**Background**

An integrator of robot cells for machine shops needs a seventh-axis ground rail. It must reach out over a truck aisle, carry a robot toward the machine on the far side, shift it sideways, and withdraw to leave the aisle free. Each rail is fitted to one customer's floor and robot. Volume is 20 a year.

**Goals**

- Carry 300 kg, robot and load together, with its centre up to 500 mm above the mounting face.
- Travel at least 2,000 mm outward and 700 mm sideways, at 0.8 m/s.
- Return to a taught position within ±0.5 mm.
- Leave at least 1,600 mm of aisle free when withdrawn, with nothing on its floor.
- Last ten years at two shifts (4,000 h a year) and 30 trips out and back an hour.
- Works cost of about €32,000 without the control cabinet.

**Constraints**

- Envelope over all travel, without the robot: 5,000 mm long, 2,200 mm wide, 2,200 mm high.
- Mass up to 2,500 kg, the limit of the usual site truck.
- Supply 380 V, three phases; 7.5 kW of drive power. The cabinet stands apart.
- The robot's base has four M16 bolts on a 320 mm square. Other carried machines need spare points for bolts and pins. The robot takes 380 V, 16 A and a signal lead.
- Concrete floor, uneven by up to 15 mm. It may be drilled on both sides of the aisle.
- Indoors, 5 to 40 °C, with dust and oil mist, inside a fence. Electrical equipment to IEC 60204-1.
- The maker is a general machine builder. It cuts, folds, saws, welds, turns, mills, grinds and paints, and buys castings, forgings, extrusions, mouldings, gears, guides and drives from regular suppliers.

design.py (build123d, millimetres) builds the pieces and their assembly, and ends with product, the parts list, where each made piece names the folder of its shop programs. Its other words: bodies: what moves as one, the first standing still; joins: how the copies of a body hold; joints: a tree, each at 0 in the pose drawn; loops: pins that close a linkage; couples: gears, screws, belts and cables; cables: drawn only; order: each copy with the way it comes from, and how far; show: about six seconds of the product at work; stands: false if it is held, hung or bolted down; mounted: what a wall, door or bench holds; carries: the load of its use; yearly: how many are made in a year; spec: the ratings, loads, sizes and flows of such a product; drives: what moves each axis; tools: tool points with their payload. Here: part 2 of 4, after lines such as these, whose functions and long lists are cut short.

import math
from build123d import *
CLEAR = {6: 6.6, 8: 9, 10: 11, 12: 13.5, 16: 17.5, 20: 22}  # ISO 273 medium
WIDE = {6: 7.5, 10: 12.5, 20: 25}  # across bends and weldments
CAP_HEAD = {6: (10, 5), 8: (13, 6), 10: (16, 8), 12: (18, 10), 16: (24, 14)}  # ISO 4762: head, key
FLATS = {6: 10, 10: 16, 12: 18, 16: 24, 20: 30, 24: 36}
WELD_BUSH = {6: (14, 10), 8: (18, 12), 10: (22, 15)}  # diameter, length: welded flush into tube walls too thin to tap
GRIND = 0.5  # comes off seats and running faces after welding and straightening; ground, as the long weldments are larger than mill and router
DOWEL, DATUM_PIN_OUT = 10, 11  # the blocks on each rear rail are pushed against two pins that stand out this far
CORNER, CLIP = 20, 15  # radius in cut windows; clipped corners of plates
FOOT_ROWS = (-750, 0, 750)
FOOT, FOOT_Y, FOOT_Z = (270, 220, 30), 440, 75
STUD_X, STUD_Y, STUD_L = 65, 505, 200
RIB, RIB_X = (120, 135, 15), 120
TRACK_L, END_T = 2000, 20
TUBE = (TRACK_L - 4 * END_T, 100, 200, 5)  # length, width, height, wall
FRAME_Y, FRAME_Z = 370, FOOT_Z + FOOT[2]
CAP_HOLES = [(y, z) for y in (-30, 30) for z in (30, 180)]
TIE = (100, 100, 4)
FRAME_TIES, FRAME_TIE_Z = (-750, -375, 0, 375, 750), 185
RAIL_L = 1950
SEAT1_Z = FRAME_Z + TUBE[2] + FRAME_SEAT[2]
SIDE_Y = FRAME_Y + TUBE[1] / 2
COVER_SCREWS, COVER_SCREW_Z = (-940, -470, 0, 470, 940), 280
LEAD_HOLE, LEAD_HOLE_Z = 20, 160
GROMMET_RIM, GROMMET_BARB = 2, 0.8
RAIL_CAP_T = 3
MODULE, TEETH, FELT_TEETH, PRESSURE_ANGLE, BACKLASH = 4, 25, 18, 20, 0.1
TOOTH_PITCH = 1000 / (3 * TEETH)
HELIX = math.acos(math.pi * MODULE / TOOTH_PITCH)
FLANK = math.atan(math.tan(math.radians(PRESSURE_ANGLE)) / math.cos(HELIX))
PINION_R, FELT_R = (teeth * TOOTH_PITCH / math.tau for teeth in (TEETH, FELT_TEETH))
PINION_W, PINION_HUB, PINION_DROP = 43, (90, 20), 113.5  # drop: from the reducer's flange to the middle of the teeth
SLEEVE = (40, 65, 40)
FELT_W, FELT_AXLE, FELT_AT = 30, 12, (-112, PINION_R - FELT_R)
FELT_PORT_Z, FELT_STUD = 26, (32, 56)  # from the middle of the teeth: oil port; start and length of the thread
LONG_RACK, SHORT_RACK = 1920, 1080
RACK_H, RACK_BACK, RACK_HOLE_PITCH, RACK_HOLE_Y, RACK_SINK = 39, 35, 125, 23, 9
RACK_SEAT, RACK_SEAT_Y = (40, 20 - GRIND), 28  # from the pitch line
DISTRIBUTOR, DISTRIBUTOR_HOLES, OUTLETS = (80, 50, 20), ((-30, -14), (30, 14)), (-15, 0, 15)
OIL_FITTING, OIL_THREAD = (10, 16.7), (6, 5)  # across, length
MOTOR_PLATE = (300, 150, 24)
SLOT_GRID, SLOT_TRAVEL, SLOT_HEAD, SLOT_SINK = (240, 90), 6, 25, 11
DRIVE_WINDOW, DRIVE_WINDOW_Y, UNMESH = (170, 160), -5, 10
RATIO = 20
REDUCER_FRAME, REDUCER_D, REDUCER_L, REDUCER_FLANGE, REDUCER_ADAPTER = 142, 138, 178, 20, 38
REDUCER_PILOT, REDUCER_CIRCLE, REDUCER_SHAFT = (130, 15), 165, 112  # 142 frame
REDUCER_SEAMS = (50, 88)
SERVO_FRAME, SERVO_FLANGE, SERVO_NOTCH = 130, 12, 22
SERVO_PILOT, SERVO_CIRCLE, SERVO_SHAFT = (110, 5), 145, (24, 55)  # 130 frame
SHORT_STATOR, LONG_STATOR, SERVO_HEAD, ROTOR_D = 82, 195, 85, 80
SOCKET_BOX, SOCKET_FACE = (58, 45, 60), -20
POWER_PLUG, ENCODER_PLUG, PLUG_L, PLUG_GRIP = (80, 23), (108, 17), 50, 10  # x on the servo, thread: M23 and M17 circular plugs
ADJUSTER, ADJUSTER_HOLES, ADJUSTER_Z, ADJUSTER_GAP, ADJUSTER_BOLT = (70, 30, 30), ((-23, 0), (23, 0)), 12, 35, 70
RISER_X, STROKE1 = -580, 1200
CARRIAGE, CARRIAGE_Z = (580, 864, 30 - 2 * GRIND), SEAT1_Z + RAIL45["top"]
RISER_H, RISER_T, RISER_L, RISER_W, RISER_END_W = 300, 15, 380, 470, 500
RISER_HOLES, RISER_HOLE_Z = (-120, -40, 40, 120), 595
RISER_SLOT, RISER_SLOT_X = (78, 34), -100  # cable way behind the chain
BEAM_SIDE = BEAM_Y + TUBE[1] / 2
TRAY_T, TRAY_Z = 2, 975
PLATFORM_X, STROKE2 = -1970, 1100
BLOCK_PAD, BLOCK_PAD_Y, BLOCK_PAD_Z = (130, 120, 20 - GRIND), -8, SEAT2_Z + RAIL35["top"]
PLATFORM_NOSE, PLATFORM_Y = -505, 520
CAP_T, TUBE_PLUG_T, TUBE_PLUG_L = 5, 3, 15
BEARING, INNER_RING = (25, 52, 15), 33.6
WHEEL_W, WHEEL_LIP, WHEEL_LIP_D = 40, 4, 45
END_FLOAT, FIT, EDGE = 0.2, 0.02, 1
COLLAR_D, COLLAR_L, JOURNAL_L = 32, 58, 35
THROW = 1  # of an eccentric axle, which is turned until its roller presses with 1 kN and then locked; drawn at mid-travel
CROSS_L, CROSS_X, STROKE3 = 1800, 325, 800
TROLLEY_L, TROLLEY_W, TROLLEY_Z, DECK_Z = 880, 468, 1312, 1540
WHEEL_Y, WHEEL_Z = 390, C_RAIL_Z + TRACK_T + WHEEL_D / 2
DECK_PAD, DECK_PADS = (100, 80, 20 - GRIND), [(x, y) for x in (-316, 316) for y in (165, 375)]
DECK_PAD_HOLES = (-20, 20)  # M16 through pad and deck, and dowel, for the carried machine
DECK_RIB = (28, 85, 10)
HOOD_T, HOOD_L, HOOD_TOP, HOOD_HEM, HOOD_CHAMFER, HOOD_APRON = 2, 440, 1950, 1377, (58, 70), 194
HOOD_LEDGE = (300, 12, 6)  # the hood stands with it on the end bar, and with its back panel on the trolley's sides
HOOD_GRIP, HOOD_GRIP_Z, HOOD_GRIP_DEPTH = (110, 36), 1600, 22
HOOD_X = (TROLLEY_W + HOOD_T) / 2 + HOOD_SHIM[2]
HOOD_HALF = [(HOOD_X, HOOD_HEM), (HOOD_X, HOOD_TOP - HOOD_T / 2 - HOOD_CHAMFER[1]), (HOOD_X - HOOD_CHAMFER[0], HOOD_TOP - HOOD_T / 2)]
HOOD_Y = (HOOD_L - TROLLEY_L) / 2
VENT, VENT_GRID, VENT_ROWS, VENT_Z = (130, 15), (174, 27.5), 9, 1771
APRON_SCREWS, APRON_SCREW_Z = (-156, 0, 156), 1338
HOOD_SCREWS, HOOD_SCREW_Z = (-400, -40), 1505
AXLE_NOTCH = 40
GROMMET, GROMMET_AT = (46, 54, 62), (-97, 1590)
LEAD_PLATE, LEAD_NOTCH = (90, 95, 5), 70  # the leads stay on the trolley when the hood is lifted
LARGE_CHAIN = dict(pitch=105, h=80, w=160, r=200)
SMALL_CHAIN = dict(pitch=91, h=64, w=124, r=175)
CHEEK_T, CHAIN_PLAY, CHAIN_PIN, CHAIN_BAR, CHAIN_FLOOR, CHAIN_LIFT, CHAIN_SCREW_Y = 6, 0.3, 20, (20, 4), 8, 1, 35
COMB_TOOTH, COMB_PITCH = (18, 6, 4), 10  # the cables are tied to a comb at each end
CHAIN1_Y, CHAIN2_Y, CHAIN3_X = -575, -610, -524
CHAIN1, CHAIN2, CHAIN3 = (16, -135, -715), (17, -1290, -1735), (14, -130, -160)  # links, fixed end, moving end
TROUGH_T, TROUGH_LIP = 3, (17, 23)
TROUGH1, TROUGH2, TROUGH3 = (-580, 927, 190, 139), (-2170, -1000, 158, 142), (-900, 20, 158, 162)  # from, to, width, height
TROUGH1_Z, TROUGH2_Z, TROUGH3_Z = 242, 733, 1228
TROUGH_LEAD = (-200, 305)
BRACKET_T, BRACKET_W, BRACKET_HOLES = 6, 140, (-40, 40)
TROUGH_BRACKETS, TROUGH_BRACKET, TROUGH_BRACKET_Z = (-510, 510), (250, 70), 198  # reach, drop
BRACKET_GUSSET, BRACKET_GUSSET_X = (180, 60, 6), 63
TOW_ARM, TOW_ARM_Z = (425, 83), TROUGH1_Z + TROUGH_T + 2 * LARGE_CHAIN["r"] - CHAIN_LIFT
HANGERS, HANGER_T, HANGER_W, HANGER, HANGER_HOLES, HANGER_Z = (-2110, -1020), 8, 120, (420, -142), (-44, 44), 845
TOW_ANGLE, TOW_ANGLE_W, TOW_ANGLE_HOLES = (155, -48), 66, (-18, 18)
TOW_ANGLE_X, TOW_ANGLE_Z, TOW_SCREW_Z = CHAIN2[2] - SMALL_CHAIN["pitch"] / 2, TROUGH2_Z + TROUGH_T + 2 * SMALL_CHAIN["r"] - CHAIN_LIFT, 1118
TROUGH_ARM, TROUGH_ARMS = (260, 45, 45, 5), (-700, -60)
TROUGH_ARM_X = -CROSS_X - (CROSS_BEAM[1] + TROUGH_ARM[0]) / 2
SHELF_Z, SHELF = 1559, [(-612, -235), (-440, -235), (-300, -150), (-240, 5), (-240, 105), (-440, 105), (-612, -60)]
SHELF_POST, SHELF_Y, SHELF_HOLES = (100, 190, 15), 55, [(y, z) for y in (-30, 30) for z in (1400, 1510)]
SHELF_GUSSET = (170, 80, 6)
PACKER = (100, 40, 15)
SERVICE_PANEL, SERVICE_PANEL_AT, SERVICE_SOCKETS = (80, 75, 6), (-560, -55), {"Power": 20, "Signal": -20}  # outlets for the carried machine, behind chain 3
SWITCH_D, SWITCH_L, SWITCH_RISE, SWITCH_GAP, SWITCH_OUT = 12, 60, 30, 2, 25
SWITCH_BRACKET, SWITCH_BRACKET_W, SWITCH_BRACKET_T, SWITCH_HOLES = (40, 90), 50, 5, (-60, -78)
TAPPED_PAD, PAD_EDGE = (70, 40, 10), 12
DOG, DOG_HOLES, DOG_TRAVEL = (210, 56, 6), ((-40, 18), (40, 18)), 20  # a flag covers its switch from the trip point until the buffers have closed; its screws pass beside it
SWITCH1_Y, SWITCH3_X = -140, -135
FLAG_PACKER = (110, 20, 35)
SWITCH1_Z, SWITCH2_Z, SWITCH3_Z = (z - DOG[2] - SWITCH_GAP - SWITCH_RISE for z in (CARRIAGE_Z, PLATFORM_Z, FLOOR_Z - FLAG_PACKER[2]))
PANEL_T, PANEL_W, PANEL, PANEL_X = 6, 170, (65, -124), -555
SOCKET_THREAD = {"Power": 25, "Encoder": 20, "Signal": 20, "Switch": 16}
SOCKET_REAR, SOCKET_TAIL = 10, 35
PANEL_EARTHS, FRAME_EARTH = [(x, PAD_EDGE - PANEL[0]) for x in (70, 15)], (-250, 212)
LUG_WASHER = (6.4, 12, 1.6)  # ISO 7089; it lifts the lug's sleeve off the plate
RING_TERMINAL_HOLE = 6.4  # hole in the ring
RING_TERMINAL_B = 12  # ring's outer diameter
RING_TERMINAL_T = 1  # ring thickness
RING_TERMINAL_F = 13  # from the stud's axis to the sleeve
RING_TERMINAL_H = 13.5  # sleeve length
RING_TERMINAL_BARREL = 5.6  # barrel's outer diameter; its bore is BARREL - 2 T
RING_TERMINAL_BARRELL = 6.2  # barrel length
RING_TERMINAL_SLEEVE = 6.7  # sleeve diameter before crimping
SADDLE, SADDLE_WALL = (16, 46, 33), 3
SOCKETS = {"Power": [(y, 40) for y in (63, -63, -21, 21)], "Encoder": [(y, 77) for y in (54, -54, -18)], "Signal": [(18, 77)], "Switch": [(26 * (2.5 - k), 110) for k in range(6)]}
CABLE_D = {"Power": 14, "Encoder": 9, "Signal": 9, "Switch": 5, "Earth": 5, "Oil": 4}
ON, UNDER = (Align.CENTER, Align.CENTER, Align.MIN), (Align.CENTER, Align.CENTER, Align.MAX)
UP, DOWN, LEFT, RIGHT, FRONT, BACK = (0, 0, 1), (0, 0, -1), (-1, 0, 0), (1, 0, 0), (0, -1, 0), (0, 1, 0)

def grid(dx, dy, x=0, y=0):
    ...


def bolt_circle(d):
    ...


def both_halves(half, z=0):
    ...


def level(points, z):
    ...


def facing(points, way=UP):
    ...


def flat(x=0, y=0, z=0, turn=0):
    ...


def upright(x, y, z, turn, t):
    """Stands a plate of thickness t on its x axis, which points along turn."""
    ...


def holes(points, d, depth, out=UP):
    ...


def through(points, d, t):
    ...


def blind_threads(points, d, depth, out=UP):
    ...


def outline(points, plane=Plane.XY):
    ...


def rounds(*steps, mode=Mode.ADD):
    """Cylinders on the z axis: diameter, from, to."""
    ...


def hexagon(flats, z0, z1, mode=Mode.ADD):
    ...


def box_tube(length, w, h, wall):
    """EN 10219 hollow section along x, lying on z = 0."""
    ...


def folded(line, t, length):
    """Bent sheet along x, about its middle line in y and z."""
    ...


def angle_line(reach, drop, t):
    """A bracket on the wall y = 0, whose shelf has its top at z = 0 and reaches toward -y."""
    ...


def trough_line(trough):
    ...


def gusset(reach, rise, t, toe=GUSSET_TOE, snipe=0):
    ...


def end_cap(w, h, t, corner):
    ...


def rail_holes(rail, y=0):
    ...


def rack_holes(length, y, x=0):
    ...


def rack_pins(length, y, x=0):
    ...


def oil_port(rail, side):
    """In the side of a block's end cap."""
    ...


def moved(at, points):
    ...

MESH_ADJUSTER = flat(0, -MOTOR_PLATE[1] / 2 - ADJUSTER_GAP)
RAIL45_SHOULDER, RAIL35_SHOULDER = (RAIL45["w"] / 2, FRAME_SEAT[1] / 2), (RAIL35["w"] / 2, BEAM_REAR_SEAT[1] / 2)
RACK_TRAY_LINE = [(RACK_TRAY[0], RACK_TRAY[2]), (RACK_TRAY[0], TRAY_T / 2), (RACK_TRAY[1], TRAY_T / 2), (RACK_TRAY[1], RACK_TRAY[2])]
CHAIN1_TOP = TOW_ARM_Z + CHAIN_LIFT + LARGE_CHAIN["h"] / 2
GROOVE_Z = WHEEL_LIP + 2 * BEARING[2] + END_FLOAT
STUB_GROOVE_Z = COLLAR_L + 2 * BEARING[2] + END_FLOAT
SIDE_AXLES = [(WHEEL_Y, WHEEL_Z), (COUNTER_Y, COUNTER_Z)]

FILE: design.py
def make_deck_pad():
    with BuildPart() as pad:
        Box(*DECK_PAD, align=ON)
        through([(DECK_PAD_HOLES[0], 0)], 16, DECK_PAD[2])
        through([(DECK_PAD_HOLES[1], 0)], DOWEL, DECK_PAD[2])
    return pad.part


def make_deck_rib():
    with BuildPart() as rib:
        gusset(*DECK_RIB, toe=CORNER)
    return rib.part


HOOD_LINE = both_halves(HOOD_HALF, TROLLEY_Z)


def make_hood_wrapper():
    across = 2 * HOOD_X + HOOD_T
    with BuildPart() as wrapper:
        folded(HOOD_LINE, HOOD_T, HOOD_L)
        with BuildSketch(Plane.XZ):
            for y, z in SIDE_AXLES:
                with Locations((-y - HOOD_Y, HOOD_HEM - TROLLEY_Z)):
                    SlotCenterToCenter(2 * (z - HOOD_HEM), AXLE_NOTCH, rotation=90)
            with Locations((0, HOOD_GRIP_Z - TROLLEY_Z)):
                SlotOverall(*HOOD_GRIP)
        extrude(amount=across, both=True, mode=Mode.SUBTRACT)
        holes([(y - HOOD_Y, across / 2, HOOD_SCREW_Z - TROLLEY_Z) for y in HOOD_SCREWS], WIDE[6], across, BACK)
        with BuildSketch(Plane.XZ):
            with Locations((GROMMET_AT[0] - HOOD_Y, HOOD_HEM - TROLLEY_Z)):
                SlotCenterToCenter(2 * (GROMMET_AT[1] - HOOD_HEM), LEAD_NOTCH, rotation=90)
        extrude(amount=-across, mode=Mode.SUBTRACT)
    return wrapper.part


def vents():
    with BuildSketch() as slots:
        with Locations((0, VENT_Z - TROLLEY_Z)):
            with GridLocations(*VENT_GRID, 2, VENT_ROWS):
                SlotOverall(*VENT)
    extrude(slots.sketch, HOOD_T, mode=Mode.SUBTRACT)


def make_hood_front():
    with BuildPart() as panel:
        extrude(outline(both_halves([(HOOD_APRON, TROLLEY_Z), (HOOD_APRON, HOOD_HEM), *HOOD_HALF], TROLLEY_Z)), HOOD_T)
        vents()
        with BuildSketch():
            with Locations(*[(x, 0) for x in APRON_SCREWS]):
                SlotCenterToCenter(2 * (APRON_SCREW_Z - TROLLEY_Z + HOOD_T), CLEAR[6], rotation=90)
        extrude(amount=HOOD_T, mode=Mode.SUBTRACT)
    return panel.part


def make_hood_back():
    with BuildPart() as panel:
        extrude(outline(both_halves([(HOOD_X, DECK_Z), *HOOD_HALF[1:]], TROLLEY_Z)), HOOD_T)
        vents()
    return panel.part


def make_hood_ledge():
    with BuildPart() as ledge:
        Box(*HOOD_LEDGE, align=ON)
    return ledge.part


# Drive mounts
def make_motor_plate():
    t = MOTOR_PLATE[2]
    with BuildPart() as plate:
        Box(*MOTOR_PLATE, align=ON)
        through([(0, 0)], REDUCER_PILOT[0], t)
        chamfer(plate.edges().filter_by(GeomType.CIRCLE).sort_by(Axis.Z)[-1], EDGE)
        through(bolt_circle(REDUCER_CIRCLE), CLEAR[10], t)
        for width, depth in ((CLEAR[12], t), (SLOT_HEAD, SLOT_SINK)):
            with BuildSketch(Plane.XY.offset(t)):
                with Locations(*grid(*SLOT_GRID)):
                    SlotCenterToCenter(SLOT_TRAVEL, width, rotation=90)
            extrude(amount=-depth, mode=Mode.SUBTRACT)
    return plate.part


def make_adjuster_block():
    with BuildPart() as block:
        Box(*ADJUSTER, align=ON)
        through(ADJUSTER_HOLES, CLEAR[8], ADJUSTER[2])
        holes([(0, -ADJUSTER[1] / 2, ADJUSTER_Z)], 10, ADJUSTER[1], FRONT)
    return block.part


# Chain troughs and brackets
def chain_screws(x, y=0):
    return [(x, y - CHAIN_SCREW_Y), (x, y + CHAIN_SCREW_Y)]


def middle(trough):
    return (trough[0] + trough[1]) / 2


def trough_body(trough, stations):
    folded(trough_line(trough), TROUGH_T, trough[1] - trough[0])
    through([p for x in stations for p in chain_screws(x - middle(trough))], WIDE[6], TROUGH_T)


def make_ground_trough():
    with BuildPart() as trough:
        trough_body(TROUGH1, (*TROUGH_BRACKETS, CHAIN1[1] + LARGE_CHAIN["pitch"] / 2))
        holes([(TROUGH_LEAD[0] - middle(TROUGH1), TROUGH1[2] / 2, TROUGH_LEAD[1] - TROUGH1_Z)], LEAD_HOLE, TROUGH_T, BACK)
        through([(PANEL_X - y - middle(TROUGH1), x) for x, y in PANEL_EARTHS], CLEAR[8], TROUGH_T)  # room for the earth screws' tips
    return trough.part


def make_beam_trough():
    with BuildPart() as trough:
        trough_body(TROUGH2, (*HANGERS, CHAIN2[1] - SMALL_CHAIN["pitch"] / 2))
    return trough.part


def make_cross_trough():
    with BuildPart() as trough:
        trough_body(TROUGH3, (*TROUGH_ARMS, CHAIN3[1] - SMALL_CHAIN["pitch"] / 2))
    return trough.part


def make_trough_bracket():
    with BuildPart() as bracket:
        folded(angle_line(*TROUGH_BRACKET, BRACKET_T), BRACKET_T, BRACKET_W)
        holes([(x, 0, TROUGH_BRACKET_Z - TROUGH1_Z) for x in BRACKET_HOLES], WIDE[10], BRACKET_T, BACK)
        holes(level(chain_screws(0, CHAIN1_Y + SIDE_Y), 0), 6, BRACKET_T)
    return bracket.part


def make_bracket_gusset():
    with BuildPart() as rib:
        gusset(*BRACKET_GUSSET, snipe=2 * BRACKET_T)
    return rib.part


TOW_ARM_X = RISER_X + sum(RISER_HOLES[:2]) / 2


def make_tow_arm():
    with BuildPart() as arm:
        folded(angle_line(*TOW_ARM, BRACKET_T), BRACKET_T, BRACKET_W)
        holes([(x, 0, RISER_HOLE_Z - TOW_ARM_Z) for x in BRACKET_HOLES], WIDE[10], BRACKET_T, BACK)
        holes(level(chain_screws(CHAIN1[2] + LARGE_CHAIN["pitch"] / 2 - TOW_ARM_X, CHAIN1_Y + RISER_W / 2), 0), 6, BRACKET_T)
    return arm.part


def make_trough_hanger():
    with BuildPart() as hanger:
        folded(angle_line(*HANGER, HANGER_T), HANGER_T, HANGER_W)
        holes([(x, 0, HANGER_Z - TROUGH2_Z) for x in HANGER_HOLES], WIDE[10], HANGER_T, BACK)
        holes(level(chain_screws(0, CHAIN2_Y + BEAM_SIDE), 0), 6, HANGER_T)
    return hanger.part


def make_tow_angle():
    with BuildPart() as angle:
        folded(angle_line(*TOW_ANGLE, BRACKET_T), BRACKET_T, TOW_ANGLE_W)
        holes([(x, 0, TOW_SCREW_Z - TOW_ANGLE_Z) for x in TOW_ANGLE_HOLES], WIDE[10], BRACKET_T, BACK)
        holes(level(chain_screws(0, CHAIN2_Y + PLATFORM_Y), 0), 6, BRACKET_T)
    return angle.part


def make_trough_arm():
    with BuildPart() as arm:
        box_tube(*TROUGH_ARM)
        holes([(CHAIN3_X - TROUGH_ARM_X + side * CHAIN_SCREW_Y, 0, TROUGH_ARM[2]) for side in (-1, 1)], WELD_BUSH[6][0], TROUGH_ARM[3])
    return arm.part


def make_tow_shelf():
    with BuildPart() as shelf:
        extrude(outline(SHELF), BRACKET_T)
    return shelf.part


def make_shelf_upright():
    with BuildPart() as plate:
        Box(*SHELF_POST, align=(Align.CENTER, Align.MAX, Align.MIN))
        through([(y, z - SHELF_Z) for y, z in SHELF_HOLES], CLEAR[10], SHELF_POST[2])
    return plate.part


def make_shelf_gusset():
    with BuildPart() as rib:
        gusset(*SHELF_GUSSET, toe=SHELF_GUSSET[2])
    return rib.part


def make_shelf_packer():
    with BuildPart() as packer:
        Box(*PACKER, align=ON)
        through([(-CHAIN_SCREW_Y, 0), (CHAIN_SCREW_Y, 0)], 6, PACKER[2])
    return packer.part


CHAIN3_TOP = TROUGH3_Z + TROUGH_T + 2 * SMALL_CHAIN["r"] + SMALL_CHAIN["h"] / 2


def make_service_panel():
    t = SERVICE_PANEL[2]
    with BuildPart() as panel:
        end_cap(*SERVICE_PANEL, t)
        for kind, x in SERVICE_SOCKETS.items():
            through([(x, CHAIN3_TOP - SHELF_Z - BRACKET_T)], SOCKET_THREAD[kind], t)
    return panel.part


def make_switch_bracket():
    t = SWITCH_BRACKET_T
    with BuildPart() as bracket:
        folded(angle_line(*SWITCH_BRACKET, t), t, SWITCH_BRACKET_W)
        holes([(0, 0, z) for z in SWITCH_HOLES], CLEAR[6], t, BACK)
        holes([(0, -SWITCH_OUT, 0)], SWITCH_D + 0.5, t)
    return bracket.part


PAD_HOLES = [(TAPPED_PAD[0] / 2 - PAD_EDGE + z - SWITCH_HOLES[0], 0) for z in SWITCH_HOLES]


def make_tapped_pad():
    with BuildPart() as pad:
        Box(*TAPPED_PAD, align=ON)
        through(PAD_HOLES, 6, TAPPED_PAD[2])
    return pad.part


def make_switch_flag():
    with BuildPart() as flag:
        with BuildSketch():
            Rectangle(*DOG[:2])
            with Locations(*DOG_HOLES):
                SlotCenterToCenter(DOG_TRAVEL, CLEAR[6], mode=Mode.SUBTRACT)
        extrude(amount=DOG[2])
    return flag.part


def make_flag_packer():
    with BuildPart() as packer:
        with Locations((0, DOG_HOLES[0][1])):
            Box(*FLAG_PACKER, align=ON)
        blind_threads(level(DOG_HOLES, 0), 6, 12, DOWN)
    return packer.part


def make_connector_panel():
    with BuildPart() as panel:
        folded(angle_line(*PANEL, PANEL_T), PANEL_T, PANEL_W)
        holes([(side * CHAIN_SCREW_Y, PANEL_X - TROUGH_BRACKETS[0], 0) for side in (-1, 1)], CLEAR[6], PANEL_T)
        holes(level(PANEL_EARTHS, 0), 6, PANEL_T)
        for kind, places in SOCKETS.items():
            holes([(x, 0, z - PANEL_T) for x, z in places], SOCKET_THREAD[kind], PANEL_T, BACK)
    return panel.part


# Bought guides and gearing
def rail_section(rail, play=0):
    w, n, h = rail["w"] / 2 + play, rail["waist"] / 2 + play, rail["h"]
    return outline(both_halves([(w, -play), (w, 0.45 * h), (n, 0.58 * h), (n, 0.68 * h), (w, 0.8 * h), (w, 0.95 * h + play), (w - 0.05 * h, h + play)]), Plane.YZ)


def make_profile_rail(rail):
    with BuildPart() as bar:
        extrude(rail_section(rail), RAIL_L / 2, both=True)
        with Locations(*level(rail_holes(rail), rail["h"])):
            CounterBoreHole(rail["hole"] / 2, rail["head"] / 2, rail["sink"])
    return bar.part


def make_rail_block(rail):
    height = rail["top"] - rail["gap"]
    with BuildPart() as block:
        with Locations((0, 0, rail["top"])):
            Box(rail["steel"], rail["body"], height, align=UNDER)
            Box(rail["steel"], rail["wide"], rail["flange"], align=UNDER)
        with Locations((0, 0, rail["gap"])):
            Box(rail["long"], rail["body"] - 2, height - 2, align=ON)  # end caps and wipers
        for side in (-1, 1):
            holes([oil_port(rail, side)], OIL_THREAD[0], OIL_THREAD[1] + 2, (0, side, 0))  # the plug in the outer one is left out
        extrude(rail_section(rail, 0.15), rail["long"], both=True, mode=Mode.SUBTRACT)
        holes(level(grid(*rail["bolts"]), rail["top"]), rail["thread"], rail["flange"])
    return block.part


def make_rail_cap(rail):
    with BuildPart() as cap:
        rounds((rail["head"], -RAIL_CAP_T, 0))
    return cap.part


def make_rack(length):
    tip, root = -MODULE, 1.25 * MODULE
    mouth, floor = (TOOTH_PITCH / 4 - y * math.tan(FLANK) for y in (tip, root))
    gaps = round(length / TOOTH_PITCH / 2) + 2
    teeth = [(k * TOOTH_PITCH + RACK_H / 2 * math.tan(HELIX) + x, y) for k in range(-gaps, gaps + 1) for x, y in ((-mouth, tip), (-floor, root), (floor, root), (mouth, tip))]
    with BuildPart() as rack:
        extrude(outline([*teeth, (teeth[-1][0], RACK_BACK), (teeth[0][0], RACK_BACK)]), RACK_H / math.cos(HELIX), dir=(-math.sin(HELIX), 0, math.cos(HELIX)))
        Box(length, 3 * RACK_BACK, 3 * RACK_H, mode=Mode.INTERSECT)
        with Locations(*level(rack_holes(length, RACK_HOLE_Y), RACK_H)):
            CounterBoreHole(10 / 2, 15 / 2, RACK_SINK)  # M8
        through(rack_pins(length, RACK_HOLE_Y), DOWEL, RACK_H)
    return rack.part


def helical_gear(teeth, width):
    """Right-hand involute teeth about z = 0, where one of them points along +y."""
    r = teeth * TOOTH_PITCH / math.tau
    base, tip, root = r * math.cos(FLANK), r + MODULE, r - 1.25 * MODULE
    twist = width * math.tan(HELIX) / r

    def flank_point(radius, tooth, side):
        roll = math.acos(min(base / radius, 1))
        half = (TOOTH_PITCH / 2 - BACKLASH) / (2 * r) + math.tan(FLANK) - FLANK - math.tan(roll) + roll
        angle = (math.pi - twist) / 2 + tooth * math.tau / teeth + side * half
        return (radius * math.cos(angle), radius * math.sin(angle))

    radii = [base + (tip - base) * (k / 5) ** 1.5 for k in range(6)]
    with BuildSketch(Plane.XY.offset(-width / 2)) as face:
        with BuildLine():
            for k in range(teeth):
                Spline(*[flank_point(radius, k, -1) for radius in radii])
                Line(flank_point(tip, k, -1), flank_point(tip, k, 1))
                Spline(*[flank_point(radius, k, 1) for radius in reversed(radii)])
                Polyline(flank_point(base, k, 1), flank_point(root, k, 1), flank_point(root, k + 1, -1), flank_point(base, k + 1, -1))
        make_face()
    return Solid.extrude_linear_with_rotation(face.sketch.face(), (0, 0, -width / 2), (0, 0, width), math.degrees(twist))


HUB_TOP = PINION_W / 2 + PINION_HUB[1]


def make_pinion():
    with BuildPart() as pinion:
        add(helical_gear(TEETH, PINION_W))
        rounds((PINION_HUB[0], PINION_W / 2, HUB_TOP))
        rounds((SLEEVE[1], -PINION_W / 2, HUB_TOP), mode=Mode.SUBTRACT)
    return pinion.part


def make_locking_sleeve():
    bore, d, length = SLEEVE
    with BuildPart() as sleeve:
        rounds((d, -length, 0))
        holes([(0, 0, 0)], bore, length)
        with PolarLocations((bore + d) / 4, 8):
            Cylinder(CAP_HEAD[6][0] / 2, 6, align=ON)
    return sleeve.part


def make_felt_gear():
    with BuildPart() as gear:
        add(helical_gear(FELT_TEETH, FELT_W))
        holes([(0, 0, FELT_W / 2)], FELT_AXLE + 0.1, FELT_W)
    return gear.part


def push_in(points, out):
    """Connectors for oil tube; their collars are left out."""
    with Locations(*facing(points, out)):
        Cylinder(OIL_FITTING[0] / 2 - 0.1, OIL_FITTING[1], align=ON)
        with Locations((0, 0, 2)):
            Cylinder(CABLE_D["Oil"] / 2 + 0.1, OIL_FITTING[1], align=ON, mode=Mode.SUBTRACT)


def make_felt_gear_axle():
    face = FELT_W / 2 + END_FLOAT
    with BuildPart() as axle:
        rounds((2 * FELT_AXLE, -face - 3, -face), (FELT_AXLE, -face, sum(FELT_STUD)))
        with BuildSketch(Plane.XY.offset(face)):
            RegularPolygon(FELT_AXLE, 6, major_radius=False, rotation=30)
        extrude(amount=FELT_STUD[0] - face)
        push_in([(-FELT_AXLE, 0, FELT_PORT_Z)], LEFT)
    return axle.part


def make_oil_fitting():
    with BuildPart() as fitting:
        rounds((OIL_THREAD[0], -OIL_THREAD[1], 0))
        hexagon(OIL_FITTING[0], 0, 4)
        push_in([(0, 0, 0)], UP)
        rounds((3, -OIL_THREAD[1], OIL_FITTING[1]), mode=Mode.SUBTRACT)
    return fitting.part


def make_oil_distributor():
    length, width, height = DISTRIBUTOR
    with BuildPart() as block:  # its pistons and passages are left out
        Box(*DISTRIBUTOR, align=ON)
        through(DISTRIBUTOR_HOLES, CLEAR[8], height)
        push_in([(-length / 2, 0, height / 2)], LEFT)
        for side in (-1, 1):
            push_in([(x, side * width / 2, height / 2) for x in OUTLETS], (0, side, 0))
    return block.part


CARRIER = [(SLEEVE[0], -REDUCER_SHAFT, -REDUCER_PILOT[1]), (55, -REDUCER_PILOT[1], 45), (105, 45, 115)]  # shaft, journal, planet carriers
SUN = [(20, 60, 117), (55, 117, 168)]  # sun shaft, clamp hub


def running_room(steps, play=0.05):
    return [(d + 2 * play, z0 - play, z1 + play) for d, z0, z1 in steps]


def make_reducer_housing():
    with BuildPart() as housing:
        for z, t in ((0, REDUCER_FLANGE), (REDUCER_L - REDUCER_ADAPTER, REDUCER_ADAPTER)):
            with BuildSketch(Plane.XY.offset(z)):
                RectangleRounded(REDUCER_FRAME, REDUCER_FRAME, 10)
            extrude(amount=t)
        rounds((REDUCER_D, 0, REDUCER_L), (REDUCER_PILOT[0] - 3 * FIT, -REDUCER_PILOT[1], 0))
        for z in REDUCER_SEAMS:
            rounds((REDUCER_FRAME, z, z + 3), mode=Mode.SUBTRACT)
            rounds((REDUCER_D - 4, z, z + 3))
        rounds(*running_room(CARRIER[1:] + SUN), (SERVO_PILOT[0], SUN[1][2] - 2, REDUCER_L), mode=Mode.SUBTRACT)
        through(bolt_circle(REDUCER_CIRCLE), 10, REDUCER_FLANGE)
        holes(level(bolt_circle(SERVO_CIRCLE), REDUCER_L), 8, REDUCER_FLANGE)
    return housing.part


def make_reducer_output():
    with BuildPart() as carrier:
        rounds(*CARRIER)
        chamfer(carrier.edges().sort_by(Axis.Z)[0], EDGE)
        rounds(*running_room(SUN[:1], 0.5), mode=Mode.SUBTRACT)
    return carrier.part


def make_reducer_input():
    with BuildPart() as sun:
        rounds(*SUN)
        rounds((SERVO_SHAFT[0], REDUCER_L - SERVO_SHAFT[1] - 1, REDUCER_L), mode=Mode.SUBTRACT)
    return sun.part


def servo_section():
    with BuildSketch() as section:
        Rectangle(SERVO_FRAME, SERVO_FRAME)
        with Locations(*grid(SERVO_FRAME, SERVO_FRAME)):
            RectangleRounded(2 * SERVO_NOTCH, 2 * SERVO_NOTCH, 8, mode=Mode.SUBTRACT)
    return section.sketch


def rotor_steps(length):
    """Shaft, journal, magnets, brake disc, encoder stub and code disc."""
    return [(SERVO_SHAFT[0], -SERVO_SHAFT[1], 0), (30, -SERVO_PILOT[1], length + 40), (ROTOR_D, 16, length - 4), (90, length + 20, length + 26), (10, length, length + 62), (44, length + 62, length + 65)]


def make_servo_stator(length):
    with BuildPart() as stator:
        with BuildSketch():
            RectangleRounded(SERVO_FRAME, SERVO_FRAME, 8)
        extrude(amount=SERVO_FLANGE)
        extrude(servo_section(), length)
        rounds((SERVO_PILOT[0] - 3 * FIT, -SERVO_PILOT[1], 0))
        rounds(*running_room(rotor_steps(length)[1:2]), (ROTOR_D + 1, 15, length), mode=Mode.SUBTRACT)
        through(bolt_circle(SERVO_CIRCLE), CLEAR[8], SERVO_FLANGE)
    return stator.part


def make_servo_rotor(length):
    with BuildPart() as rotor:
        rounds(*rotor_steps(length))
        chamfer(rotor.edges().sort_by(Axis.Z)[0], EDGE)
    return rotor.part


def make_servo_brake_and_encoder():
    with BuildPart() as head:
        extrude(servo_section(), SERVO_HEAD)
        chamfer(head.edges().group_by(Axis.Z)[-1], 6)
        with Locations((SERVO_FRAME / 2, SOCKET_FACE, 0)):
            Box(*SOCKET_BOX, align=(Align.MIN, Align.MAX, Align.CENTER))
        for x, thread in (POWER_PLUG, ENCODER_PLUG):
            with Locations(*facing([(x, SOCKET_FACE, 0)], BACK)):
                Cylinder(thread / 2, PLUG_GRIP, align=ON)
        holes([(x, -SERVO_FRAME / 2, 28) for x in (-34, 34)], 14, 6, FRONT)  # sunk cover screws
        rounds(*running_room(rotor_steps(0)[1:2]), *running_room(rotor_steps(0)[3:], 0.3), mode=Mode.SUBTRACT)
    return head.part


def make_plug(thread):
    with BuildPart() as plug:
        rounds((thread + 4, 0, 2 * PLUG_GRIP), (thread, 2 * PLUG_GRIP, PLUG_L))
        chamfer(plug.edges().sort_by(Axis.Z)[-1], 3)
        rounds((thread, 0, PLUG_GRIP + 2), mode=Mode.SUBTRACT)
    return plug.part


def make_socket(thread):
    with BuildPart() as socket:
        rounds((thread - 2, -SOCKET_TAIL, 0), (thread, -SOCKET_REAR, 0), (thread - 3, 0, 20))  # back shell with cable clamp, panel thread, coupling
        hexagon(thread + 3, 0, 4)
        rounds((thread - 7, 6, 20), mode=Mode.SUBTRACT)
        with Locations(((thread - 7) / 2, 0, 6)):
            Box(2, 2, 12, align=ON)  # key
    return socket.part


def make_limit_switch():
    with BuildPart() as switch:
        rounds((SWITCH_D, SWITCH_RISE - SWITCH_L, SWITCH_RISE))
    return switch.part


PUMP, PUMP_BACK, PUMP_TANK = (120, 100, 70), (190, 4, 180), (96, 110)
PUMP_TOP = CHAIN1_TOP - RISER_HOLE_Z + 25


def make_oil_pump():
    with BuildPart() as pump:
        with Locations((0, 0, PUMP_TOP)):
            Box(*PUMP, align=(Align.CENTER, Align.MIN, Align.MAX))
            fillet(pump.edges().filter_by(Axis.Z).group_by(Axis.Y)[-1], CORNER)
            Box(*PUMP_BACK, align=(Align.CENTER, Align.MIN, Align.MAX))
        with Locations((0, PUMP[1] / 2, PUMP_TOP - PUMP[2])):
            Cylinder(PUMP_TANK[0] / 2, PUMP_TANK[1], align=UNDER)
        with Locations((0, 0.7 * PUMP[1], PUMP_TOP)):
            Cylinder(18, 12, align=ON)  # filler cap
        holes([(x - RISER_HOLES[1], PUMP_BACK[1], 0) for x in RISER_HOLES[::2]], CLEAR[10], PUMP_BACK[1], BACK)
    return pump.part


# Bought chains, buffers and bearings
def chain_bend(chain):
    return 2 * math.asin(chain["pitch"] / 2 / chain["r"])

def make_chain_link(chain, end=None):
    """Eyes at the origin, pins one pitch along x; it bends toward +z."""
    p, h, y = chain["pitch"], chain["h"], chain["w"] / 2
    inside = y - 2 * CHEEK_T - CHAIN_PLAY
    stop = h / 2 * math.tan(chain_bend(chain) / 2) + 0.5
    x0, x1 = 0 if end == "fixed" else stop, p if end == "moving" else p - stop
    knuckles = [(0, y - CHEEK_T)] * (end != "fixed") + [(p, inside)] * (end != "moving")
    with BuildPart() as link:
        with BuildSketch(Plane.XZ.offset(inside)):
            with Locations(((x0 + x1) / 2, 0)):
                Rectangle(x1 - x0, h)
            with Locations(*[(x, 0) for x, _ in knuckles]):
                Circle(h / 2 + CHAIN_PLAY, mode=Mode.SUBTRACT)
        extrude(amount=y - inside)
        for x, offset in knuckles:
            with BuildSketch(Plane.XZ.offset(offset)):
                with Locations((x, 0)):
                    Circle(h / 2)
                with Locations(((x + p / 2) / 2, 0)):
                    Rectangle(p / 2, h / 2, align=(Align.CENTER, Align.MAX))
                with Locations(((min(max(x, stop), p - stop) + p / 2) / 2, 0)):
                    Rectangle(p / 2 - stop, h)
            extrude(amount=CHEEK_T)
        if end != "fixed":
            holes([(0, -y, 0)], CHAIN_PIN + CHAIN_PLAY, CHEEK_T, FRONT)
        if end != "moving":
            with Locations(*facing([(p, -inside, 0)], FRONT)):
                Cylinder(CHAIN_PIN / 2, y - inside, align=ON)
        mirror(about=Plane.XZ)
        if end:
            z = -h / 2 if end == "fixed" else h / 2 + CHAIN_LIFT - CHAIN_FLOOR
            with Locations((p / 2, 0, z)):
                Box(CHAIN_BAR[0], 2 * y, CHAIN_FLOOR, align=ON)
                Box(p - 2 * stop - 8, 2 * (inside - CHAIN_PLAY), CHAIN_FLOOR, align=ON)
            holes(level(chain_screws(p / 2), z + CHAIN_FLOOR), CLEAR[6], CHAIN_FLOOR)
            sag = CABLE_D["Power"] / 2 + CHAIN_PLAY
            with Locations(Pos(p / 2, 0, 0) * Rot(0, 180 * (end == "moving"), 0) * Pos(stop + CHAIN_FLOOR - p / 2, 0, -sag)):
                Box(COMB_TOOTH[2], 2 * (inside - CHAIN_PLAY), h / 2 - sag, align=UNDER)
                with GridLocations(0, COMB_PITCH, 1, int(2 * inside / COMB_PITCH)):
                    Box(*COMB_TOOTH, align=(Align.MAX, Align.CENTER, Align.MAX))
        else:
            with Locations((p / 2, 0, h / 2 - CHAIN_BAR[1]), (p / 2, 0, CHAIN_BAR[1] - h / 2)):
                Box(CHAIN_BAR[0], 2 * inside, CHAIN_BAR[1], align=ON)
            with Locations((p / 2, 0, CHAIN_BAR[1] - h / 2)):
                Box(p - 2, 2 * (inside - CHAIN_PLAY), CHAIN_BAR[1], align=ON)  # lid
    return link.part


def make_buffer(size, stud):
    with BuildPart() as buffer:
        rounds((size[0], 0, size[1]), (stud[0], -stud[1], 0))
        fillet(buffer.edges().sort_by(Axis.Z)[-1], size[0] / 8)
    return buffer.part


def make_grommet(bore, hole, rim, t):
    with BuildPart() as grommet:
        rounds((hole + 2 * GROMMET_BARB, -t - GROMMET_RIM, -t), (hole, -t, 0), (rim, 0, GROMMET_RIM))
        chamfer(grommet.edges().sort_by(Axis.Z)[0], 2 * GROMMET_BARB)
        holes([(0, 0, GROMMET_RIM)], bore, t + 2 * GROMMET_RIM)
    return grommet.part


def make_slot_grommet():
    with BuildPart() as grommet:
        for z, t, proud, mode in ((0, GROMMET_RIM, 3, Mode.ADD), (-RISER_T, RISER_T, 0, Mode.ADD), (-RISER_T, -GROMMET_RIM, GROMMET_BARB, Mode.ADD),
                                  (GROMMET_RIM, -2 * RISER_T, -GROMMET_RIM, Mode.SUBTRACT)):
            with BuildSketch(Plane.XY.offset(z)):
                SlotOverall(*(size + 2 * proud for size in RISER_SLOT))
            extrude(amount=t, mode=mode)
    return grommet.part


def make_hood_grip():
    with BuildPart() as grip:
        for z, t, proud, mode in ((0, GROMMET_RIM, 4, Mode.ADD), (0, -HOOD_GRIP_DEPTH, 0, Mode.ADD), (-HOOD_T, -GROMMET_RIM, GROMMET_BARB, Mode.ADD),
                                  (GROMMET_RIM, -HOOD_GRIP_DEPTH, -GROMMET_RIM, Mode.SUBTRACT)):
            with BuildSketch(Plane.XY.offset(z)):
                SlotOverall(*(size + 2 * proud for size in HOOD_GRIP))
            extrude(amount=t, mode=mode)
    return grip.part


def make_cable_saddle():
    with BuildPart() as saddle:
        with BuildSketch(Plane.YZ):
            Rectangle(*SADDLE[1:], align=(Align.CENTER, Align.MIN))
            offset(amount=-SADDLE_WALL, mode=Mode.SUBTRACT)
            with Locations((0, SADDLE[2])):
                Rectangle(0.5, 3 * SADDLE_WALL, mode=Mode.SUBTRACT)  # springs open for the cables
        extrude(amount=SADDLE[0] / 2, both=True)
    return saddle.part


def make_ring_terminal_terminal():
    with BuildPart() as terminal:
        with BuildSketch():
            Circle(RING_TERMINAL_B / 2)
            with Locations((RING_TERMINAL_F / 2 - 0.1, 0)):
                Rectangle(RING_TERMINAL_F - 0.2, 0.85 * RING_TERMINAL_BARREL)  # the neck, which runs into the barrel
            Circle(RING_TERMINAL_HOLE / 2, mode=Mode.SUBTRACT)
        extrude(amount=RING_TERMINAL_T)
        with BuildSketch(Plane.YZ.offset(RING_TERMINAL_F - 0.8)):
            with Locations((0, RING_TERMINAL_BARREL / 2)):
                Circle(RING_TERMINAL_BARREL / 2)
                Circle(RING_TERMINAL_BARREL / 2 - RING_TERMINAL_T, mode=Mode.SUBTRACT)
        extrude(amount=RING_TERMINAL_BARRELL)
    return terminal.part


def make_ring_terminal_sleeve():
    with BuildPart() as sleeve:
        with BuildSketch(Plane.YZ.offset(RING_TERMINAL_F)):
            with Locations((0, RING_TERMINAL_BARREL / 2)):
                Circle(RING_TERMINAL_SLEEVE / 2)
                Circle(RING_TERMINAL_BARREL / 2 + 0.03, mode=Mode.SUBTRACT)
        extrude(amount=RING_TERMINAL_H)
        fillet(sleeve.edges().filter_by(GeomType.CIRCLE).group_by(Axis.X)[-1].sort_by(SortBy.RADIUS)[-1], 0.2)
    return sleeve.part


def make_tube_plug(tube):
    _, w, h, wall = tube
    with BuildPart() as plug:
        with BuildSketch():
            RectangleRounded(w, h, 2 * wall)
        extrude(amount=TUBE_PLUG_T)
        with BuildSketch():
            RectangleRounded(w - 2 * wall, h - 2 * wall, wall)
            offset(amount=-TUBE_PLUG_T, mode=Mode.SUBTRACT)
        extrude(amount=-TUBE_PLUG_L)
    return plug.part


def make_ring(bore, d, t):
    # Washers, shims and bearing rings; the 6205s' balls and seals are left out
    with BuildPart() as ring:
        rounds((d, 0, t))
        through([(0, 0)], bore, t)
    return ring.part


def make_circlip(bore, d, t, gap):
    with BuildPart() as clip:
        add(make_ring(bore, d, t))
        Box(gap, d, t, align=(Align.CENTER, Align.MIN, Align.MIN), mode=Mode.SUBTRACT)
        x = gap / 2 + 2
        through(both_halves([(x, math.sqrt(((bore + d) / 4) ** 2 - x * x))]), t, t)
    return clip.part


# Fasteners
def make_cap_screw(d, length):
    head, key = CAP_HEAD[d]
    with BuildPart() as screw:
        rounds((d, -length, 0), (head, 0, d))
        hexagon(key, d / 2, d, Mode.SUBTRACT)
    return screw.part


def make_button_screw(length):
    with BuildPart() as screw:  # ISO 7380 M6
        revolve(outline([(0, -length), (3, -length), (3, 0), (5.25, 0), (5.25, 0.5), (4.5, 1.7), (2.5, 3.3), (0, 3.3)], Plane.XZ))
        hexagon(4, 1, 3.3, Mode.SUBTRACT)
    return screw.part


def make_countersunk_screw(d, length):
    with BuildPart() as screw:  # ISO 10642
        revolve(outline([(0, -length), (d / 2, -length), (d / 2, -0.62 * d), (1.12 * d, 0), (0, 0)], Plane.XZ))
        hexagon(2 * d / 3, -d / 3, 0, Mode.SUBTRACT)
    return screw.part


def make_hexagon_bolt(d, length, head):
    with BuildPart() as bolt:
        rounds((d, -length, 0))
        hexagon(FLATS[d], 0, head)
    return bolt.part


def make_nut(d, height):
    with BuildPart() as nut:
        hexagon(FLATS[d], 0, height)
        through([(0, 0)], d, height)
    return nut.part


def make_lock_nut(d, metal, height):
    with BuildPart() as nut:  # ISO 7040
        hexagon(FLATS[d], 0, metal)
        rounds((0.9 * FLATS[d], 0, height))
        through([(0, 0)], d, height)
    return nut.part


def make_rod(d, z0, z1):
    with BuildPart() as rod:
        rounds((d, z0, z1))
        chamfer(rod.edges().filter_by(GeomType.CIRCLE), 0.6)
    return rod.part


# Where each copy stands, in the order of assembly
PLACES, BODIES = {}, {"ground": []}
JOINS, JOINTS, COUPLES, LOOPS, DRIVES, CHAINS = [], [], [], [], [], {}


class Bench:
    """A sub-assembly: its steps, the body it belongs to, and the frame its places are given in."""

    def __init__(self, name, body, frame=Location(), steps=None):
        self.name, self.body, self.frame, self.steps = name, body, frame, [] if steps is None else steps

    def within(self, at=Location(), body=None):
        return Bench(self.name, body or self.body, self.frame * at, self.steps)

    def way(self, way):
        return [round(v, 4) for v in (self.frame * Pos(*way)).position - self.frame.position]

    def copy(self, piece, at=Location(), body=None):
        PLACES.setdefault(piece, []).append(self.frame * at)
        name = f"{piece}-{len(PLACES[piece])}"
        BODIES.setdefault(body or self.body, []).append(name)
        return name

    def step(self, names, way=UP, travel=300):
        self.steps.append({"put": names, "from": self.way(way), "travel": travel})
        return names

    def put(self, piece, places, way=UP, travel=300, to=(), join="weld"):
        names = self.step([self.copy(piece, at) for at in (places if isinstance(places, list) else [places])], way, travel)
        JOINS.extend([name, other, join] for name in names for other in to)
        return names

    def screw(self, piece, points, way=UP, travel=80):
        return self.put(piece, facing(points, way), way, travel)

    def fit(self, group, way=UP, travel=400, path=None):
        move = {"path": [self.way(leg) for leg in path]} if path else {"from": self.way(way), "travel": travel}
        self.steps += [{"group": group.name, "steps": group.steps}, {"put": ["@" + group.name], **move}]

    def hinge(self, name, point=(0, 0, 0), axis=UP, **more):
        JOINTS.append({"name": name, "type": "hinge", "on": self.body, "moves": name, "at": moved(self.frame, [point])[0], "axis": self.way(axis), **more})


SIDES = ((-1, 180), (1, 0))  # side, and the turn that brings a rear or right-hand piece there
ON_PAD = flat(0, -TAPPED_PAD[2])
OUT_OF_MESH = [(0, -UNMESH, 0), (0, 0, 500)]


def fit_rails(bench, rail, size, y, screw):
    for side in (-1, 1):
        name = bench.put(f"Profile rail {size}", flat(0, side * y))
        bench.screw(screw, level(rail_holes(rail, side * y), rail["h"] - rail["sink"]))
        bench.put(f"Rail cap {size}", facing(level(rail_holes(rail, side * y), rail["h"])), travel=20, to=name, join="press")


def fit_blocks(bench, rail, size, along, y):
    """Each block's oil ports lie toward the middle of its row; gives where the tubes end on each side."""
    ends = {-1: [], 1: []}
    for x in reversed(along):
        bench.put(f"Rail block {size}", [flat(x, side * y, 0, 180 * (x > 0)) for side in ends], LEFT, 800)
    for side in ends:
        dx, dy, z = oil_port(rail, -side)
        ports = [(x - math.copysign(dx, x), side * y + dy, z) for x in along]
        bench.screw("Oil fitting", ports, (0, -side, 0), 20)
        ends[side] = moved(bench.frame * flat(0, -side * OIL_FITTING[1]), ports)
    return ends


def fit_rack(bench, piece, length, seat):
    rack, = bench.put(piece, flat())
    bench.screw("Cap screw M8x45", level(rack_holes(length, RACK_HOLE_Y), RACK_H - RACK_SINK))
    bench.put("Dowel 10x40", [flat(*p, -15) for p in rack_pins(length, RACK_HOLE_Y)], UP, 60, seat, "press")
    return rack


def weld_tray(bench, piece, end_piece, line, length, bearers, way=UP, travel=300):
    tray = bench.put(piece, flat(), way, travel, bearers)
    for side in (-1, 1):
        bench.put(end_piece, upright(side * (length + TRAY_T) / 2, (line[0][0] + line[-1][0]) / 2, line[1][1] - TRAY_T / 2, 90, TRAY_T), (side, 0, 0), 20, tray)


def meshing(at, rack, r):
    """The turn that puts the teeth of a gear into the gaps of that rack."""
    piece, _, number = rack.rpartition("-")
    x, _, z = (PLACES[piece][int(number) - 1].inverse() * at).position
    return Rot(0, 0, math.degrees((x + (z - RACK_H / 2) * math.tan(HELIX)) / r))


def fit_felt_gear(bench, n, rack, t):
    """Under a drive's seat in a plate of thickness t; gives the point where its tube ends."""
    name, drop = f"felt gear {n}", PINION_DROP - MOTOR_PLATE[2]
    oiler = Bench(name, bench.body, bench.frame * flat(*FELT_AT, -drop))
    _, felt = oiler.step([oiler.copy("Felt gear axle"), oiler.copy("Felt gear", meshing(oiler.frame, rack, FELT_R), name)])
    oiler.screw("Thin nut M12", [(0, 0, drop - t - 6)])
    bench.fit(oiler, DOWN, 60)
    oiler.hinge(name)
    COUPLES.append({"follows": name, "drive": f"axis {n}", "ratio": math.degrees(1 / FELT_R), "between": [felt, rack]})
    return moved(oiler.frame, [(-FELT_AXLE - OIL_FITTING[1], 0, FELT_PORT_Z)])[0]


def fit_distributor(bench):
    """Gives its inlet, and its outlets on each side."""
    length, width, height = DISTRIBUTOR
    bench.put("Oil distributor", flat(), travel=60)
    bench.screw("Cap screw M8x30", level(DISTRIBUTOR_HOLES, height))
    outlets = {side: moved(bench.frame, [(x, side * (width / 2 + OIL_FITTING[1]), height / 2) for x in OUTLETS]) for side in (-1, 1)}
    return moved(bench.frame, [(-length / 2 - OIL_FITTING[1], 0, height / 2)])[0], outlets


def fit_adjuster(bench):
    bench.put("Adjuster block", flat(), travel=60)
    bench.screw("Cap screw M8x45", level(ADJUSTER_HOLES, ADJUSTER[2]))
    bench.screw("Nut M10", [(0, -ADJUSTER[1] / 2, ADJUSTER_Z)], FRONT, 20)
    bench.screw("Adjusting bolt", [(0, ADJUSTER_GAP - ADJUSTER_BOLT, ADJUSTER_Z)], FRONT, 60)


def fit_drive(bench, n, rack, servo, length, clock, rated):
    """Motor plate, reducer, pinion and servo are built aside, lowered clear of the rack and pushed into mesh."""
    axis, out, rotor = f"axis {n}", f"pinion {n}", f"rotor {n}"
    unit = Bench(f"drive {n}", bench.body, bench.frame)
    unit.put("Motor plate", flat())
    gearbox = unit.within(flat(z=MOTOR_PLATE[2]))
    _, carrier, sun = gearbox.step([gearbox.copy("Reducer housing"), gearbox.copy("Reducer output", body=out), gearbox.copy("Reducer input", body=rotor)])
    unit.screw("Cap screw M10x40", level(bolt_circle(REDUCER_CIRCLE), 0), DOWN)
    sleeve = gearbox.within(body=out).put("Locking sleeve", facing([(0, 0, HUB_TOP - SLEEVE[2] - PINION_DROP)], DOWN), DOWN, 60, [carrier], "clamp")
    teeth = flat(z=-PINION_DROP)
    pinion, = gearbox.within(body=out).put("Pinion", teeth * meshing(gearbox.frame * teeth, rack, PINION_R), DOWN, 60, sleeve, "clamp")
    motor = gearbox.within(flat(0, 0, REDUCER_L, clock))
    stator, shaft, _ = motor.step([motor.copy(f"{servo} stator"), motor.copy(f"{servo} rotor", body=rotor), motor.copy(f"{servo} brake and encoder", flat(z=length))], travel=80)
    JOINS.append([sun, shaft, "clamp"])
    motor.screw("Cap screw M8x25", level(bolt_circle(SERVO_CIRCLE), SERVO_FLANGE), travel=320)
    bench.fit(unit, path=OUT_OF_MESH)
    fit_adjuster(bench.within(MESH_ADJUSTER))
    bench.screw("Washer M12", level(grid(*SLOT_GRID), MOTOR_PLATE[2] - SLOT_SINK), travel=220)
    bench.screw("Cap screw M12x30", level(grid(*SLOT_GRID), MOTOR_PLATE[2] - SLOT_SINK + 2.5), travel=220)
    head = bench.within(flat(0, 0, MOTOR_PLATE[2] + REDUCER_L + length, clock))
    head.screw("Power plug", [(POWER_PLUG[0], SOCKET_FACE, 0)], BACK, 20)
    head.screw("Encoder plug", [(ENCODER_PLUG[0], SOCKET_FACE, 0)], BACK, 20)
    gearbox.hinge(out)
    motor.hinge(rotor)
    COUPLES.append({"follows": out, "drive": axis, "ratio": math.degrees(1 / PINION_R), "between": [pinion, rack]})
    COUPLES.append({"follows": rotor, "drive": out, "ratio": RATIO, "between": [sun, carrier], "unit": True})
    DRIVES.append({"joint": axis, "by": [stator, shaft], "rated": rated, "peak": 2.5 * rated, "speed": 800, "brake": True})
    return moved(head.frame, [(x, SOCKET_FACE + PLUG_L, 0) for x, _ in (POWER_PLUG, ENCODER_PLUG)])


def fit_switch(bench):
    """On the wall y = 0; gives the point where its lead leaves."""
    unit = Bench(f"limit switch {len(PLACES.get('Limit switch', ())) + 1}", bench.body, bench.frame)
    unit.put("Switch bracket", flat())
    unit.screw("Limit switch", [(0, -SWITCH_OUT, 0)])
    unit.screw("Switch nut", [(0, -SWITCH_OUT, 0)])
    unit.screw("Switch nut", [(0, -SWITCH_OUT, -SWITCH_BRACKET_T)], DOWN, 100)
    bench.fit(unit, travel=150)
    bench.screw("Button screw M6x12 with thread lock", [(0, -SWITCH_BRACKET_T, z) for z in SWITCH_HOLES], FRONT)
    plug_z, way_in = SWITCH_RISE - SWITCH_L + PLUG_GRIP, [(0, 0, -PLUG_GRIP - 2), (0, -SWITCH_BRACKET[0], 0), (0, 0, 200)]
    plug = bench.copy("Switch plug", *facing([(0, -SWITCH_OUT, plug_z)], DOWN))
    bench.steps.append({"put": [plug], "path": [bench.way(leg) for leg in way_in]})
    return moved(bench.frame, [(0, -SWITCH_OUT, plug_z - PLUG_L)])[0]


def weld_pad(bench, tube):
    """On the wall y = 0, with its first hole at the origin and its second below."""
    bench.put("Tapped pad", Rot(90, 0, 90) * Pos(-PAD_HOLES[0][0], 0, 0), FRONT, 50, [tube])


def weld_bushes(bench, d, points, way, tube):
    bench.put(f"Weld bush M{d}", facing(points, way), way, 30, [tube])


def bolt_bracket(bench, points):
    bench.screw("Washer M10", points, FRONT)
    bench.screw("Cap screw M10x20 with thread lock", [(x, y - 2, z) for x, y, z in points], FRONT)


def fit_flag(bench):
    bench.put("Switch flag", flat(z=-DOG[2]), DOWN, 100)
    bench.screw("Cap screw M6x16", level(DOG_HOLES, -DOG[2]), DOWN)


def fit_earth_lug(bench):
    """On bare metal at z = 0; gives the point where its lead leaves."""
    bench.put("Lug washer", flat(), travel=30)
    lug = bench.within(flat(z=LUG_WASHER[2]))
    lug.step([lug.copy("Earth lug"), lug.copy("Earth lug sleeve")], travel=30)
    lug.screw("Earth screw with thread lock", [(0, 0, RING_TERMINAL_T)])
    return moved(lug.frame, [(RING_TERMINAL_F + RING_TERMINAL_H, 0, RING_TERMINAL_BARREL / 2)])[0]


def weld_caps(bench, tube, y):
    for side, turn in SIDES:
        bench.put("Tube cap", upright(side * (TUBE[0] + END_T) / 2, y, 0, turn + 90, END_T), (side, 0, 0), 60, tube)


def fit_end_plate(bench, piece, tube_y, tube_z, buffer):
    """At the +x end of a track."""
    x = TRACK_L / 2
    end = Bench(f"{piece.lower()} {len(PLACES.get(piece, ())) + 1}", bench.body, bench.frame)
    end.put(piece, upright(x - END_T / 2, 0, tube_z, 90, END_T))
    end.screw("End buffer", [(x - END_T, *p) for p in both_halves([buffer])], LEFT)
    end.screw("Washer M12", [(x, *p) for p in both_halves([buffer])], RIGHT)
    end.screw("Lock nut M12", [(x + 2.5, *p) for p in both_halves([buffer])], RIGHT)
    bench.fit(end, RIGHT, 100)
    bench.screw("Countersunk screw M12x35", [(x, side * tube_y + y, tube_z + z) for side in (-1, 1) for y, z in CAP_HOLES], RIGHT, 50)


def build_wheel(bench, piece, name):
    """A wheel with its bearings and circlip, on the z axis of the bench."""
    group = Bench(name, name, bench.frame)
    rim, = group.put(piece, flat())
    for z in (WHEEL_LIP, WHEEL_LIP + BEARING[2]):
        outer, _ = group.step([group.copy("Bearing outer ring", flat(z=z)), bench.copy("Bearing inner ring", flat(z=z))], travel=50)
        JOINS.append([outer, rim, "press"])
    group.put("Bore circlip", flat(z=GROOVE_Z), travel=20, to=[rim], join="snap")
    bench.hinge(name, (0, 0, WHEEL_LIP + BEARING[2]))
    return group


def fit_stub_wheel(bench, piece, name, t, track, eccentric=False):
    """In a hole of a plate of thickness t whose face is z = 0; it rolls on track."""
    journal = bench.within(flat(0, THROW * eccentric))
    axle = journal.put("Eccentric axle" if eccentric else "Stub axle", flat(), travel=60)
    bench.screw("Washer M16", [(0, 0, -t)], DOWN, 35)
    bench.screw("Lock nut M16", [(0, 0, -t - 3)], DOWN, 35)
    journal.fit(build_wheel(journal.within(flat(z=COLLAR_L - WHEEL_LIP)), piece, name), travel=60)
    journal.put("Shaft circlip", flat(z=STUB_GROOVE_Z), travel=20, to=axle, join="snap")
    COUPLES.append({"follows": name, "drive": "axis 3", "between": [f"{piece}-{len(PLACES[piece])}", track], "friction": True})


def fit_gusseted_bracket(bench, piece, screw_z):
    group = Bench(f"{piece.lower()} {len(PLACES.get(piece, ())) + 1}", bench.body, bench.frame)
    bracket = group.put(piece, flat())
    group.put("Bracket gusset", [Pos(x, -BRACKET_T, -BRACKET_T) * Rot(0, 180, 0) * upright(0, 0, 0, -90, BRACKET_GUSSET[2]) for x in (-BRACKET_GUSSET_X, BRACKET_GUSSET_X)], DOWN, 100, bracket)
    bench.fit(group, FRONT, 200)
    bolt_bracket(bench, [(x, -BRACKET_T, screw_z) for x in BRACKET_HOLES])


def chain_pins(chain, links, reach):
    """The pins, as x + z j, of a chain whose moving end stands at x = reach."""
    pitch, r = chain["pitch"], chain["r"]

    def path(s):
        angle = min(max(s - lower_run, 0) / r, math.pi)
        return complex(min(s, lower_run) + r * math.sin(angle) - max(s - lower_run - math.pi * r, 0), r - r * math.cos(angle))

    lower_run = (links * pitch - math.pi * r + reach) / 2
    for _ in range(6):
        runs = [0]
        for _ in range(links):
            s = runs[-1] + pitch
            for _ in range(5):
                s += pitch - abs(path(s) - path(runs[-1]))
            runs.append(s)
        pins = [path(s) for s in runs]
        lower_run += (reach - pins[-1].real) / 2
    return pins, [math.degrees(math.atan2(abs((b - a).imag), (b - a).real)) for a, b in zip(pins, pins[1:])]


def fit_chain(bench, n, size, chain, links, reach, carrier, sense):
    """From the trough's floor at the origin, out along +x and back to the carrier; sense: +x against the axis."""
    pins, slopes = chain_pins(chain, links, reach)
    places = [Pos(pin.real, 0, pin.imag + chain["h"] / 2) * Rot(0, -slope, 0) for pin, slope in zip(pins, slopes)]
    bodies = [bench.body, *(f"chain {n} link {k}" for k in range(1, links - 1)), carrier]
    pieces = ["fixed end", *["link"] * (links - 2), "moving end"]
    for k, (piece, at, body) in enumerate(zip(pieces, places, bodies)):
        bench.steps.append({"put": [bench.copy(f"{size} chain {piece}", at, body)], "in_place": "opened"})  # its cheeks are sprung over the pins of the link before
        if piece == "fixed end":
            bench.screw("Cap screw M6x20", level(chain_screws(chain["pitch"] / 2), CHAIN_FLOOR))
            bench.screw("Lock nut M6", level(chain_screws(chain["pitch"] / 2), -TROUGH_T), DOWN, 15)
        if piece == "link":
            bent = slopes[k] - slopes[k - 1]
            bench.within(at, bodies[k - 1]).hinge(body, axis=FRONT, range=[-bent - 0.5, math.degrees(chain_bend(chain)) - bent + 0.5], limp=True)
    LOOPS.append({"between": bodies[-2:], "at": tuple((bench.frame * places[-1]).position), "axis": bench.way(FRONT)})
    bench.within(body=carrier).screw("Cap screw M6x16", level(chain_screws(reach + chain["pitch"] / 2), 2 * chain["r"] - CHAIN_LIFT + CHAIN_FLOOR))
    CHAINS[n] = dict(chain=chain, links=links, reach=reach, sense=sense, slopes=slopes, bodies=bodies, places=[bench.frame * at for at in places])


site = Bench("site", "ground")
JOINTS += [
    {"name": "axis 1", "type": "slide", "on": "ground", "moves": "stage", "at": [RISER_X, 0, CARRIAGE_Z], "axis": RIGHT, "range": [0, STROKE1]},
    {"name": "axis 2", "type": "slide", "on": "stage", "moves": "platform", "at": [PLATFORM_X, 0, BLOCK_PAD_Z], "axis": RIGHT, "range": [0, STROKE2]},
    {"name": "axis 3", "type": "slide", "on": "platform", "moves": "trolley", "at": [PLATFORM_X, 0, WHEEL_Z], "axis": FRONT, "range": [-STROKE3 / 2, STROKE3 / 2]},
]

# Welds are MAG, stitched on sheet. The seats are cramped flat in a jig, and the straightened tubes are welded to them in balanced order, so that what bow is left goes into the seam
# Each weldment is stress-relieved at 580 C, straightened to 0.3 along its seats, ground in one set-up, drilled and painted before anything is fitted to it; the order leaves that out
# Rails and racks are cramped against their datum strips while their screws are tightened
# Ground frame
frame = Bench("ground frame", "ground")
frame_tubes = [frame.put("Frame tube", flat(0, side * FRAME_Y, FRAME_Z, turn))[0] for side, turn in SIDES]
frame_ties = frame.put("Frame tie", [flat(x, 0, FRAME_TIE_Z, 90) for x in FRAME_TIES], to=frame_tubes)
rack_seat1 = frame.put("Frame rack seat", flat(0, PINION_R + RACK_SEAT_Y, FRAME_TIE_Z + TIE[1]), to=frame_ties)
frame.put("Long datum strip", flat(0, PINION_R + RACK_BACK, FRAME_TIE_Z + TIE[1] + RACK_SEAT[1] + GRIND), to=rack_seat1)
weld_tray(frame.within(flat(0, PINION_R, FRAME_TIE_Z + TIE[1])), "Ground tray", "Rack tray end", RACK_TRAY_LINE, LONG_RACK, frame_ties)
for (side, turn), tube in zip(SIDES, frame_tubes):
    half = frame.within(flat(turn=turn))
    weld_caps(half.within(flat(z=FRAME_Z)), [tube], FRAME_Y)
    rail_seat = half.put("Frame rail seat", flat(0, FRAME_Y, FRAME_Z + TUBE[2]), to=[tube])
    half.put("Long datum strip", flat(0, FRAME_Y + RAIL45_SHOULDER[0], SEAT1_Z + GRIND), to=rail_seat)
    weld_bushes(half, 6, [(x, SIDE_Y, COVER_SCREW_Z) for x in COVER_SCREWS], BACK, tube)
    weld_bushes(half, 10, [(x + dx, SIDE_Y, TROUGH_BRACKET_Z) for x in TROUGH_BRACKETS for dx in BRACKET_HOLES], BACK, tube)
    for x in FOOT_ROWS:
        foot = half.put("Foot plate", flat(x, FOOT_Y, FOOT_Z), DOWN, 50, [tube])
        half.put("Foot rib", [upright(x + dx, SIDE_Y, FRAME_Z, 90, RIB[2]) for dx in (-RIB_X, RIB_X)], to=[tube, *foot])
switch_walls1 = [flat(side * (FRAME_TIES[-1] - TIE[0] / 2), SWITCH1_Y, SWITCH1_Z, turn - 90) for side, turn in SIDES]
for wall, tie in zip(switch_walls1, frame_ties[::4]):
    weld_pad(frame.within(wall * flat(z=SWITCH_HOLES[0])), tie)
earth_wall = flat(TIE[0] / 2, *FRAME_EARTH, 90) * Rot(0, 180, 0)
weld_pad(frame.within(earth_wall), frame_ties[2])

feet = [(x, side * STUD_Y) for x in FOOT_ROWS for side in (-1, 1)]
studs = [(x + dx, y) for x, y in feet for dx in (-STUD_X, STUD_X)]
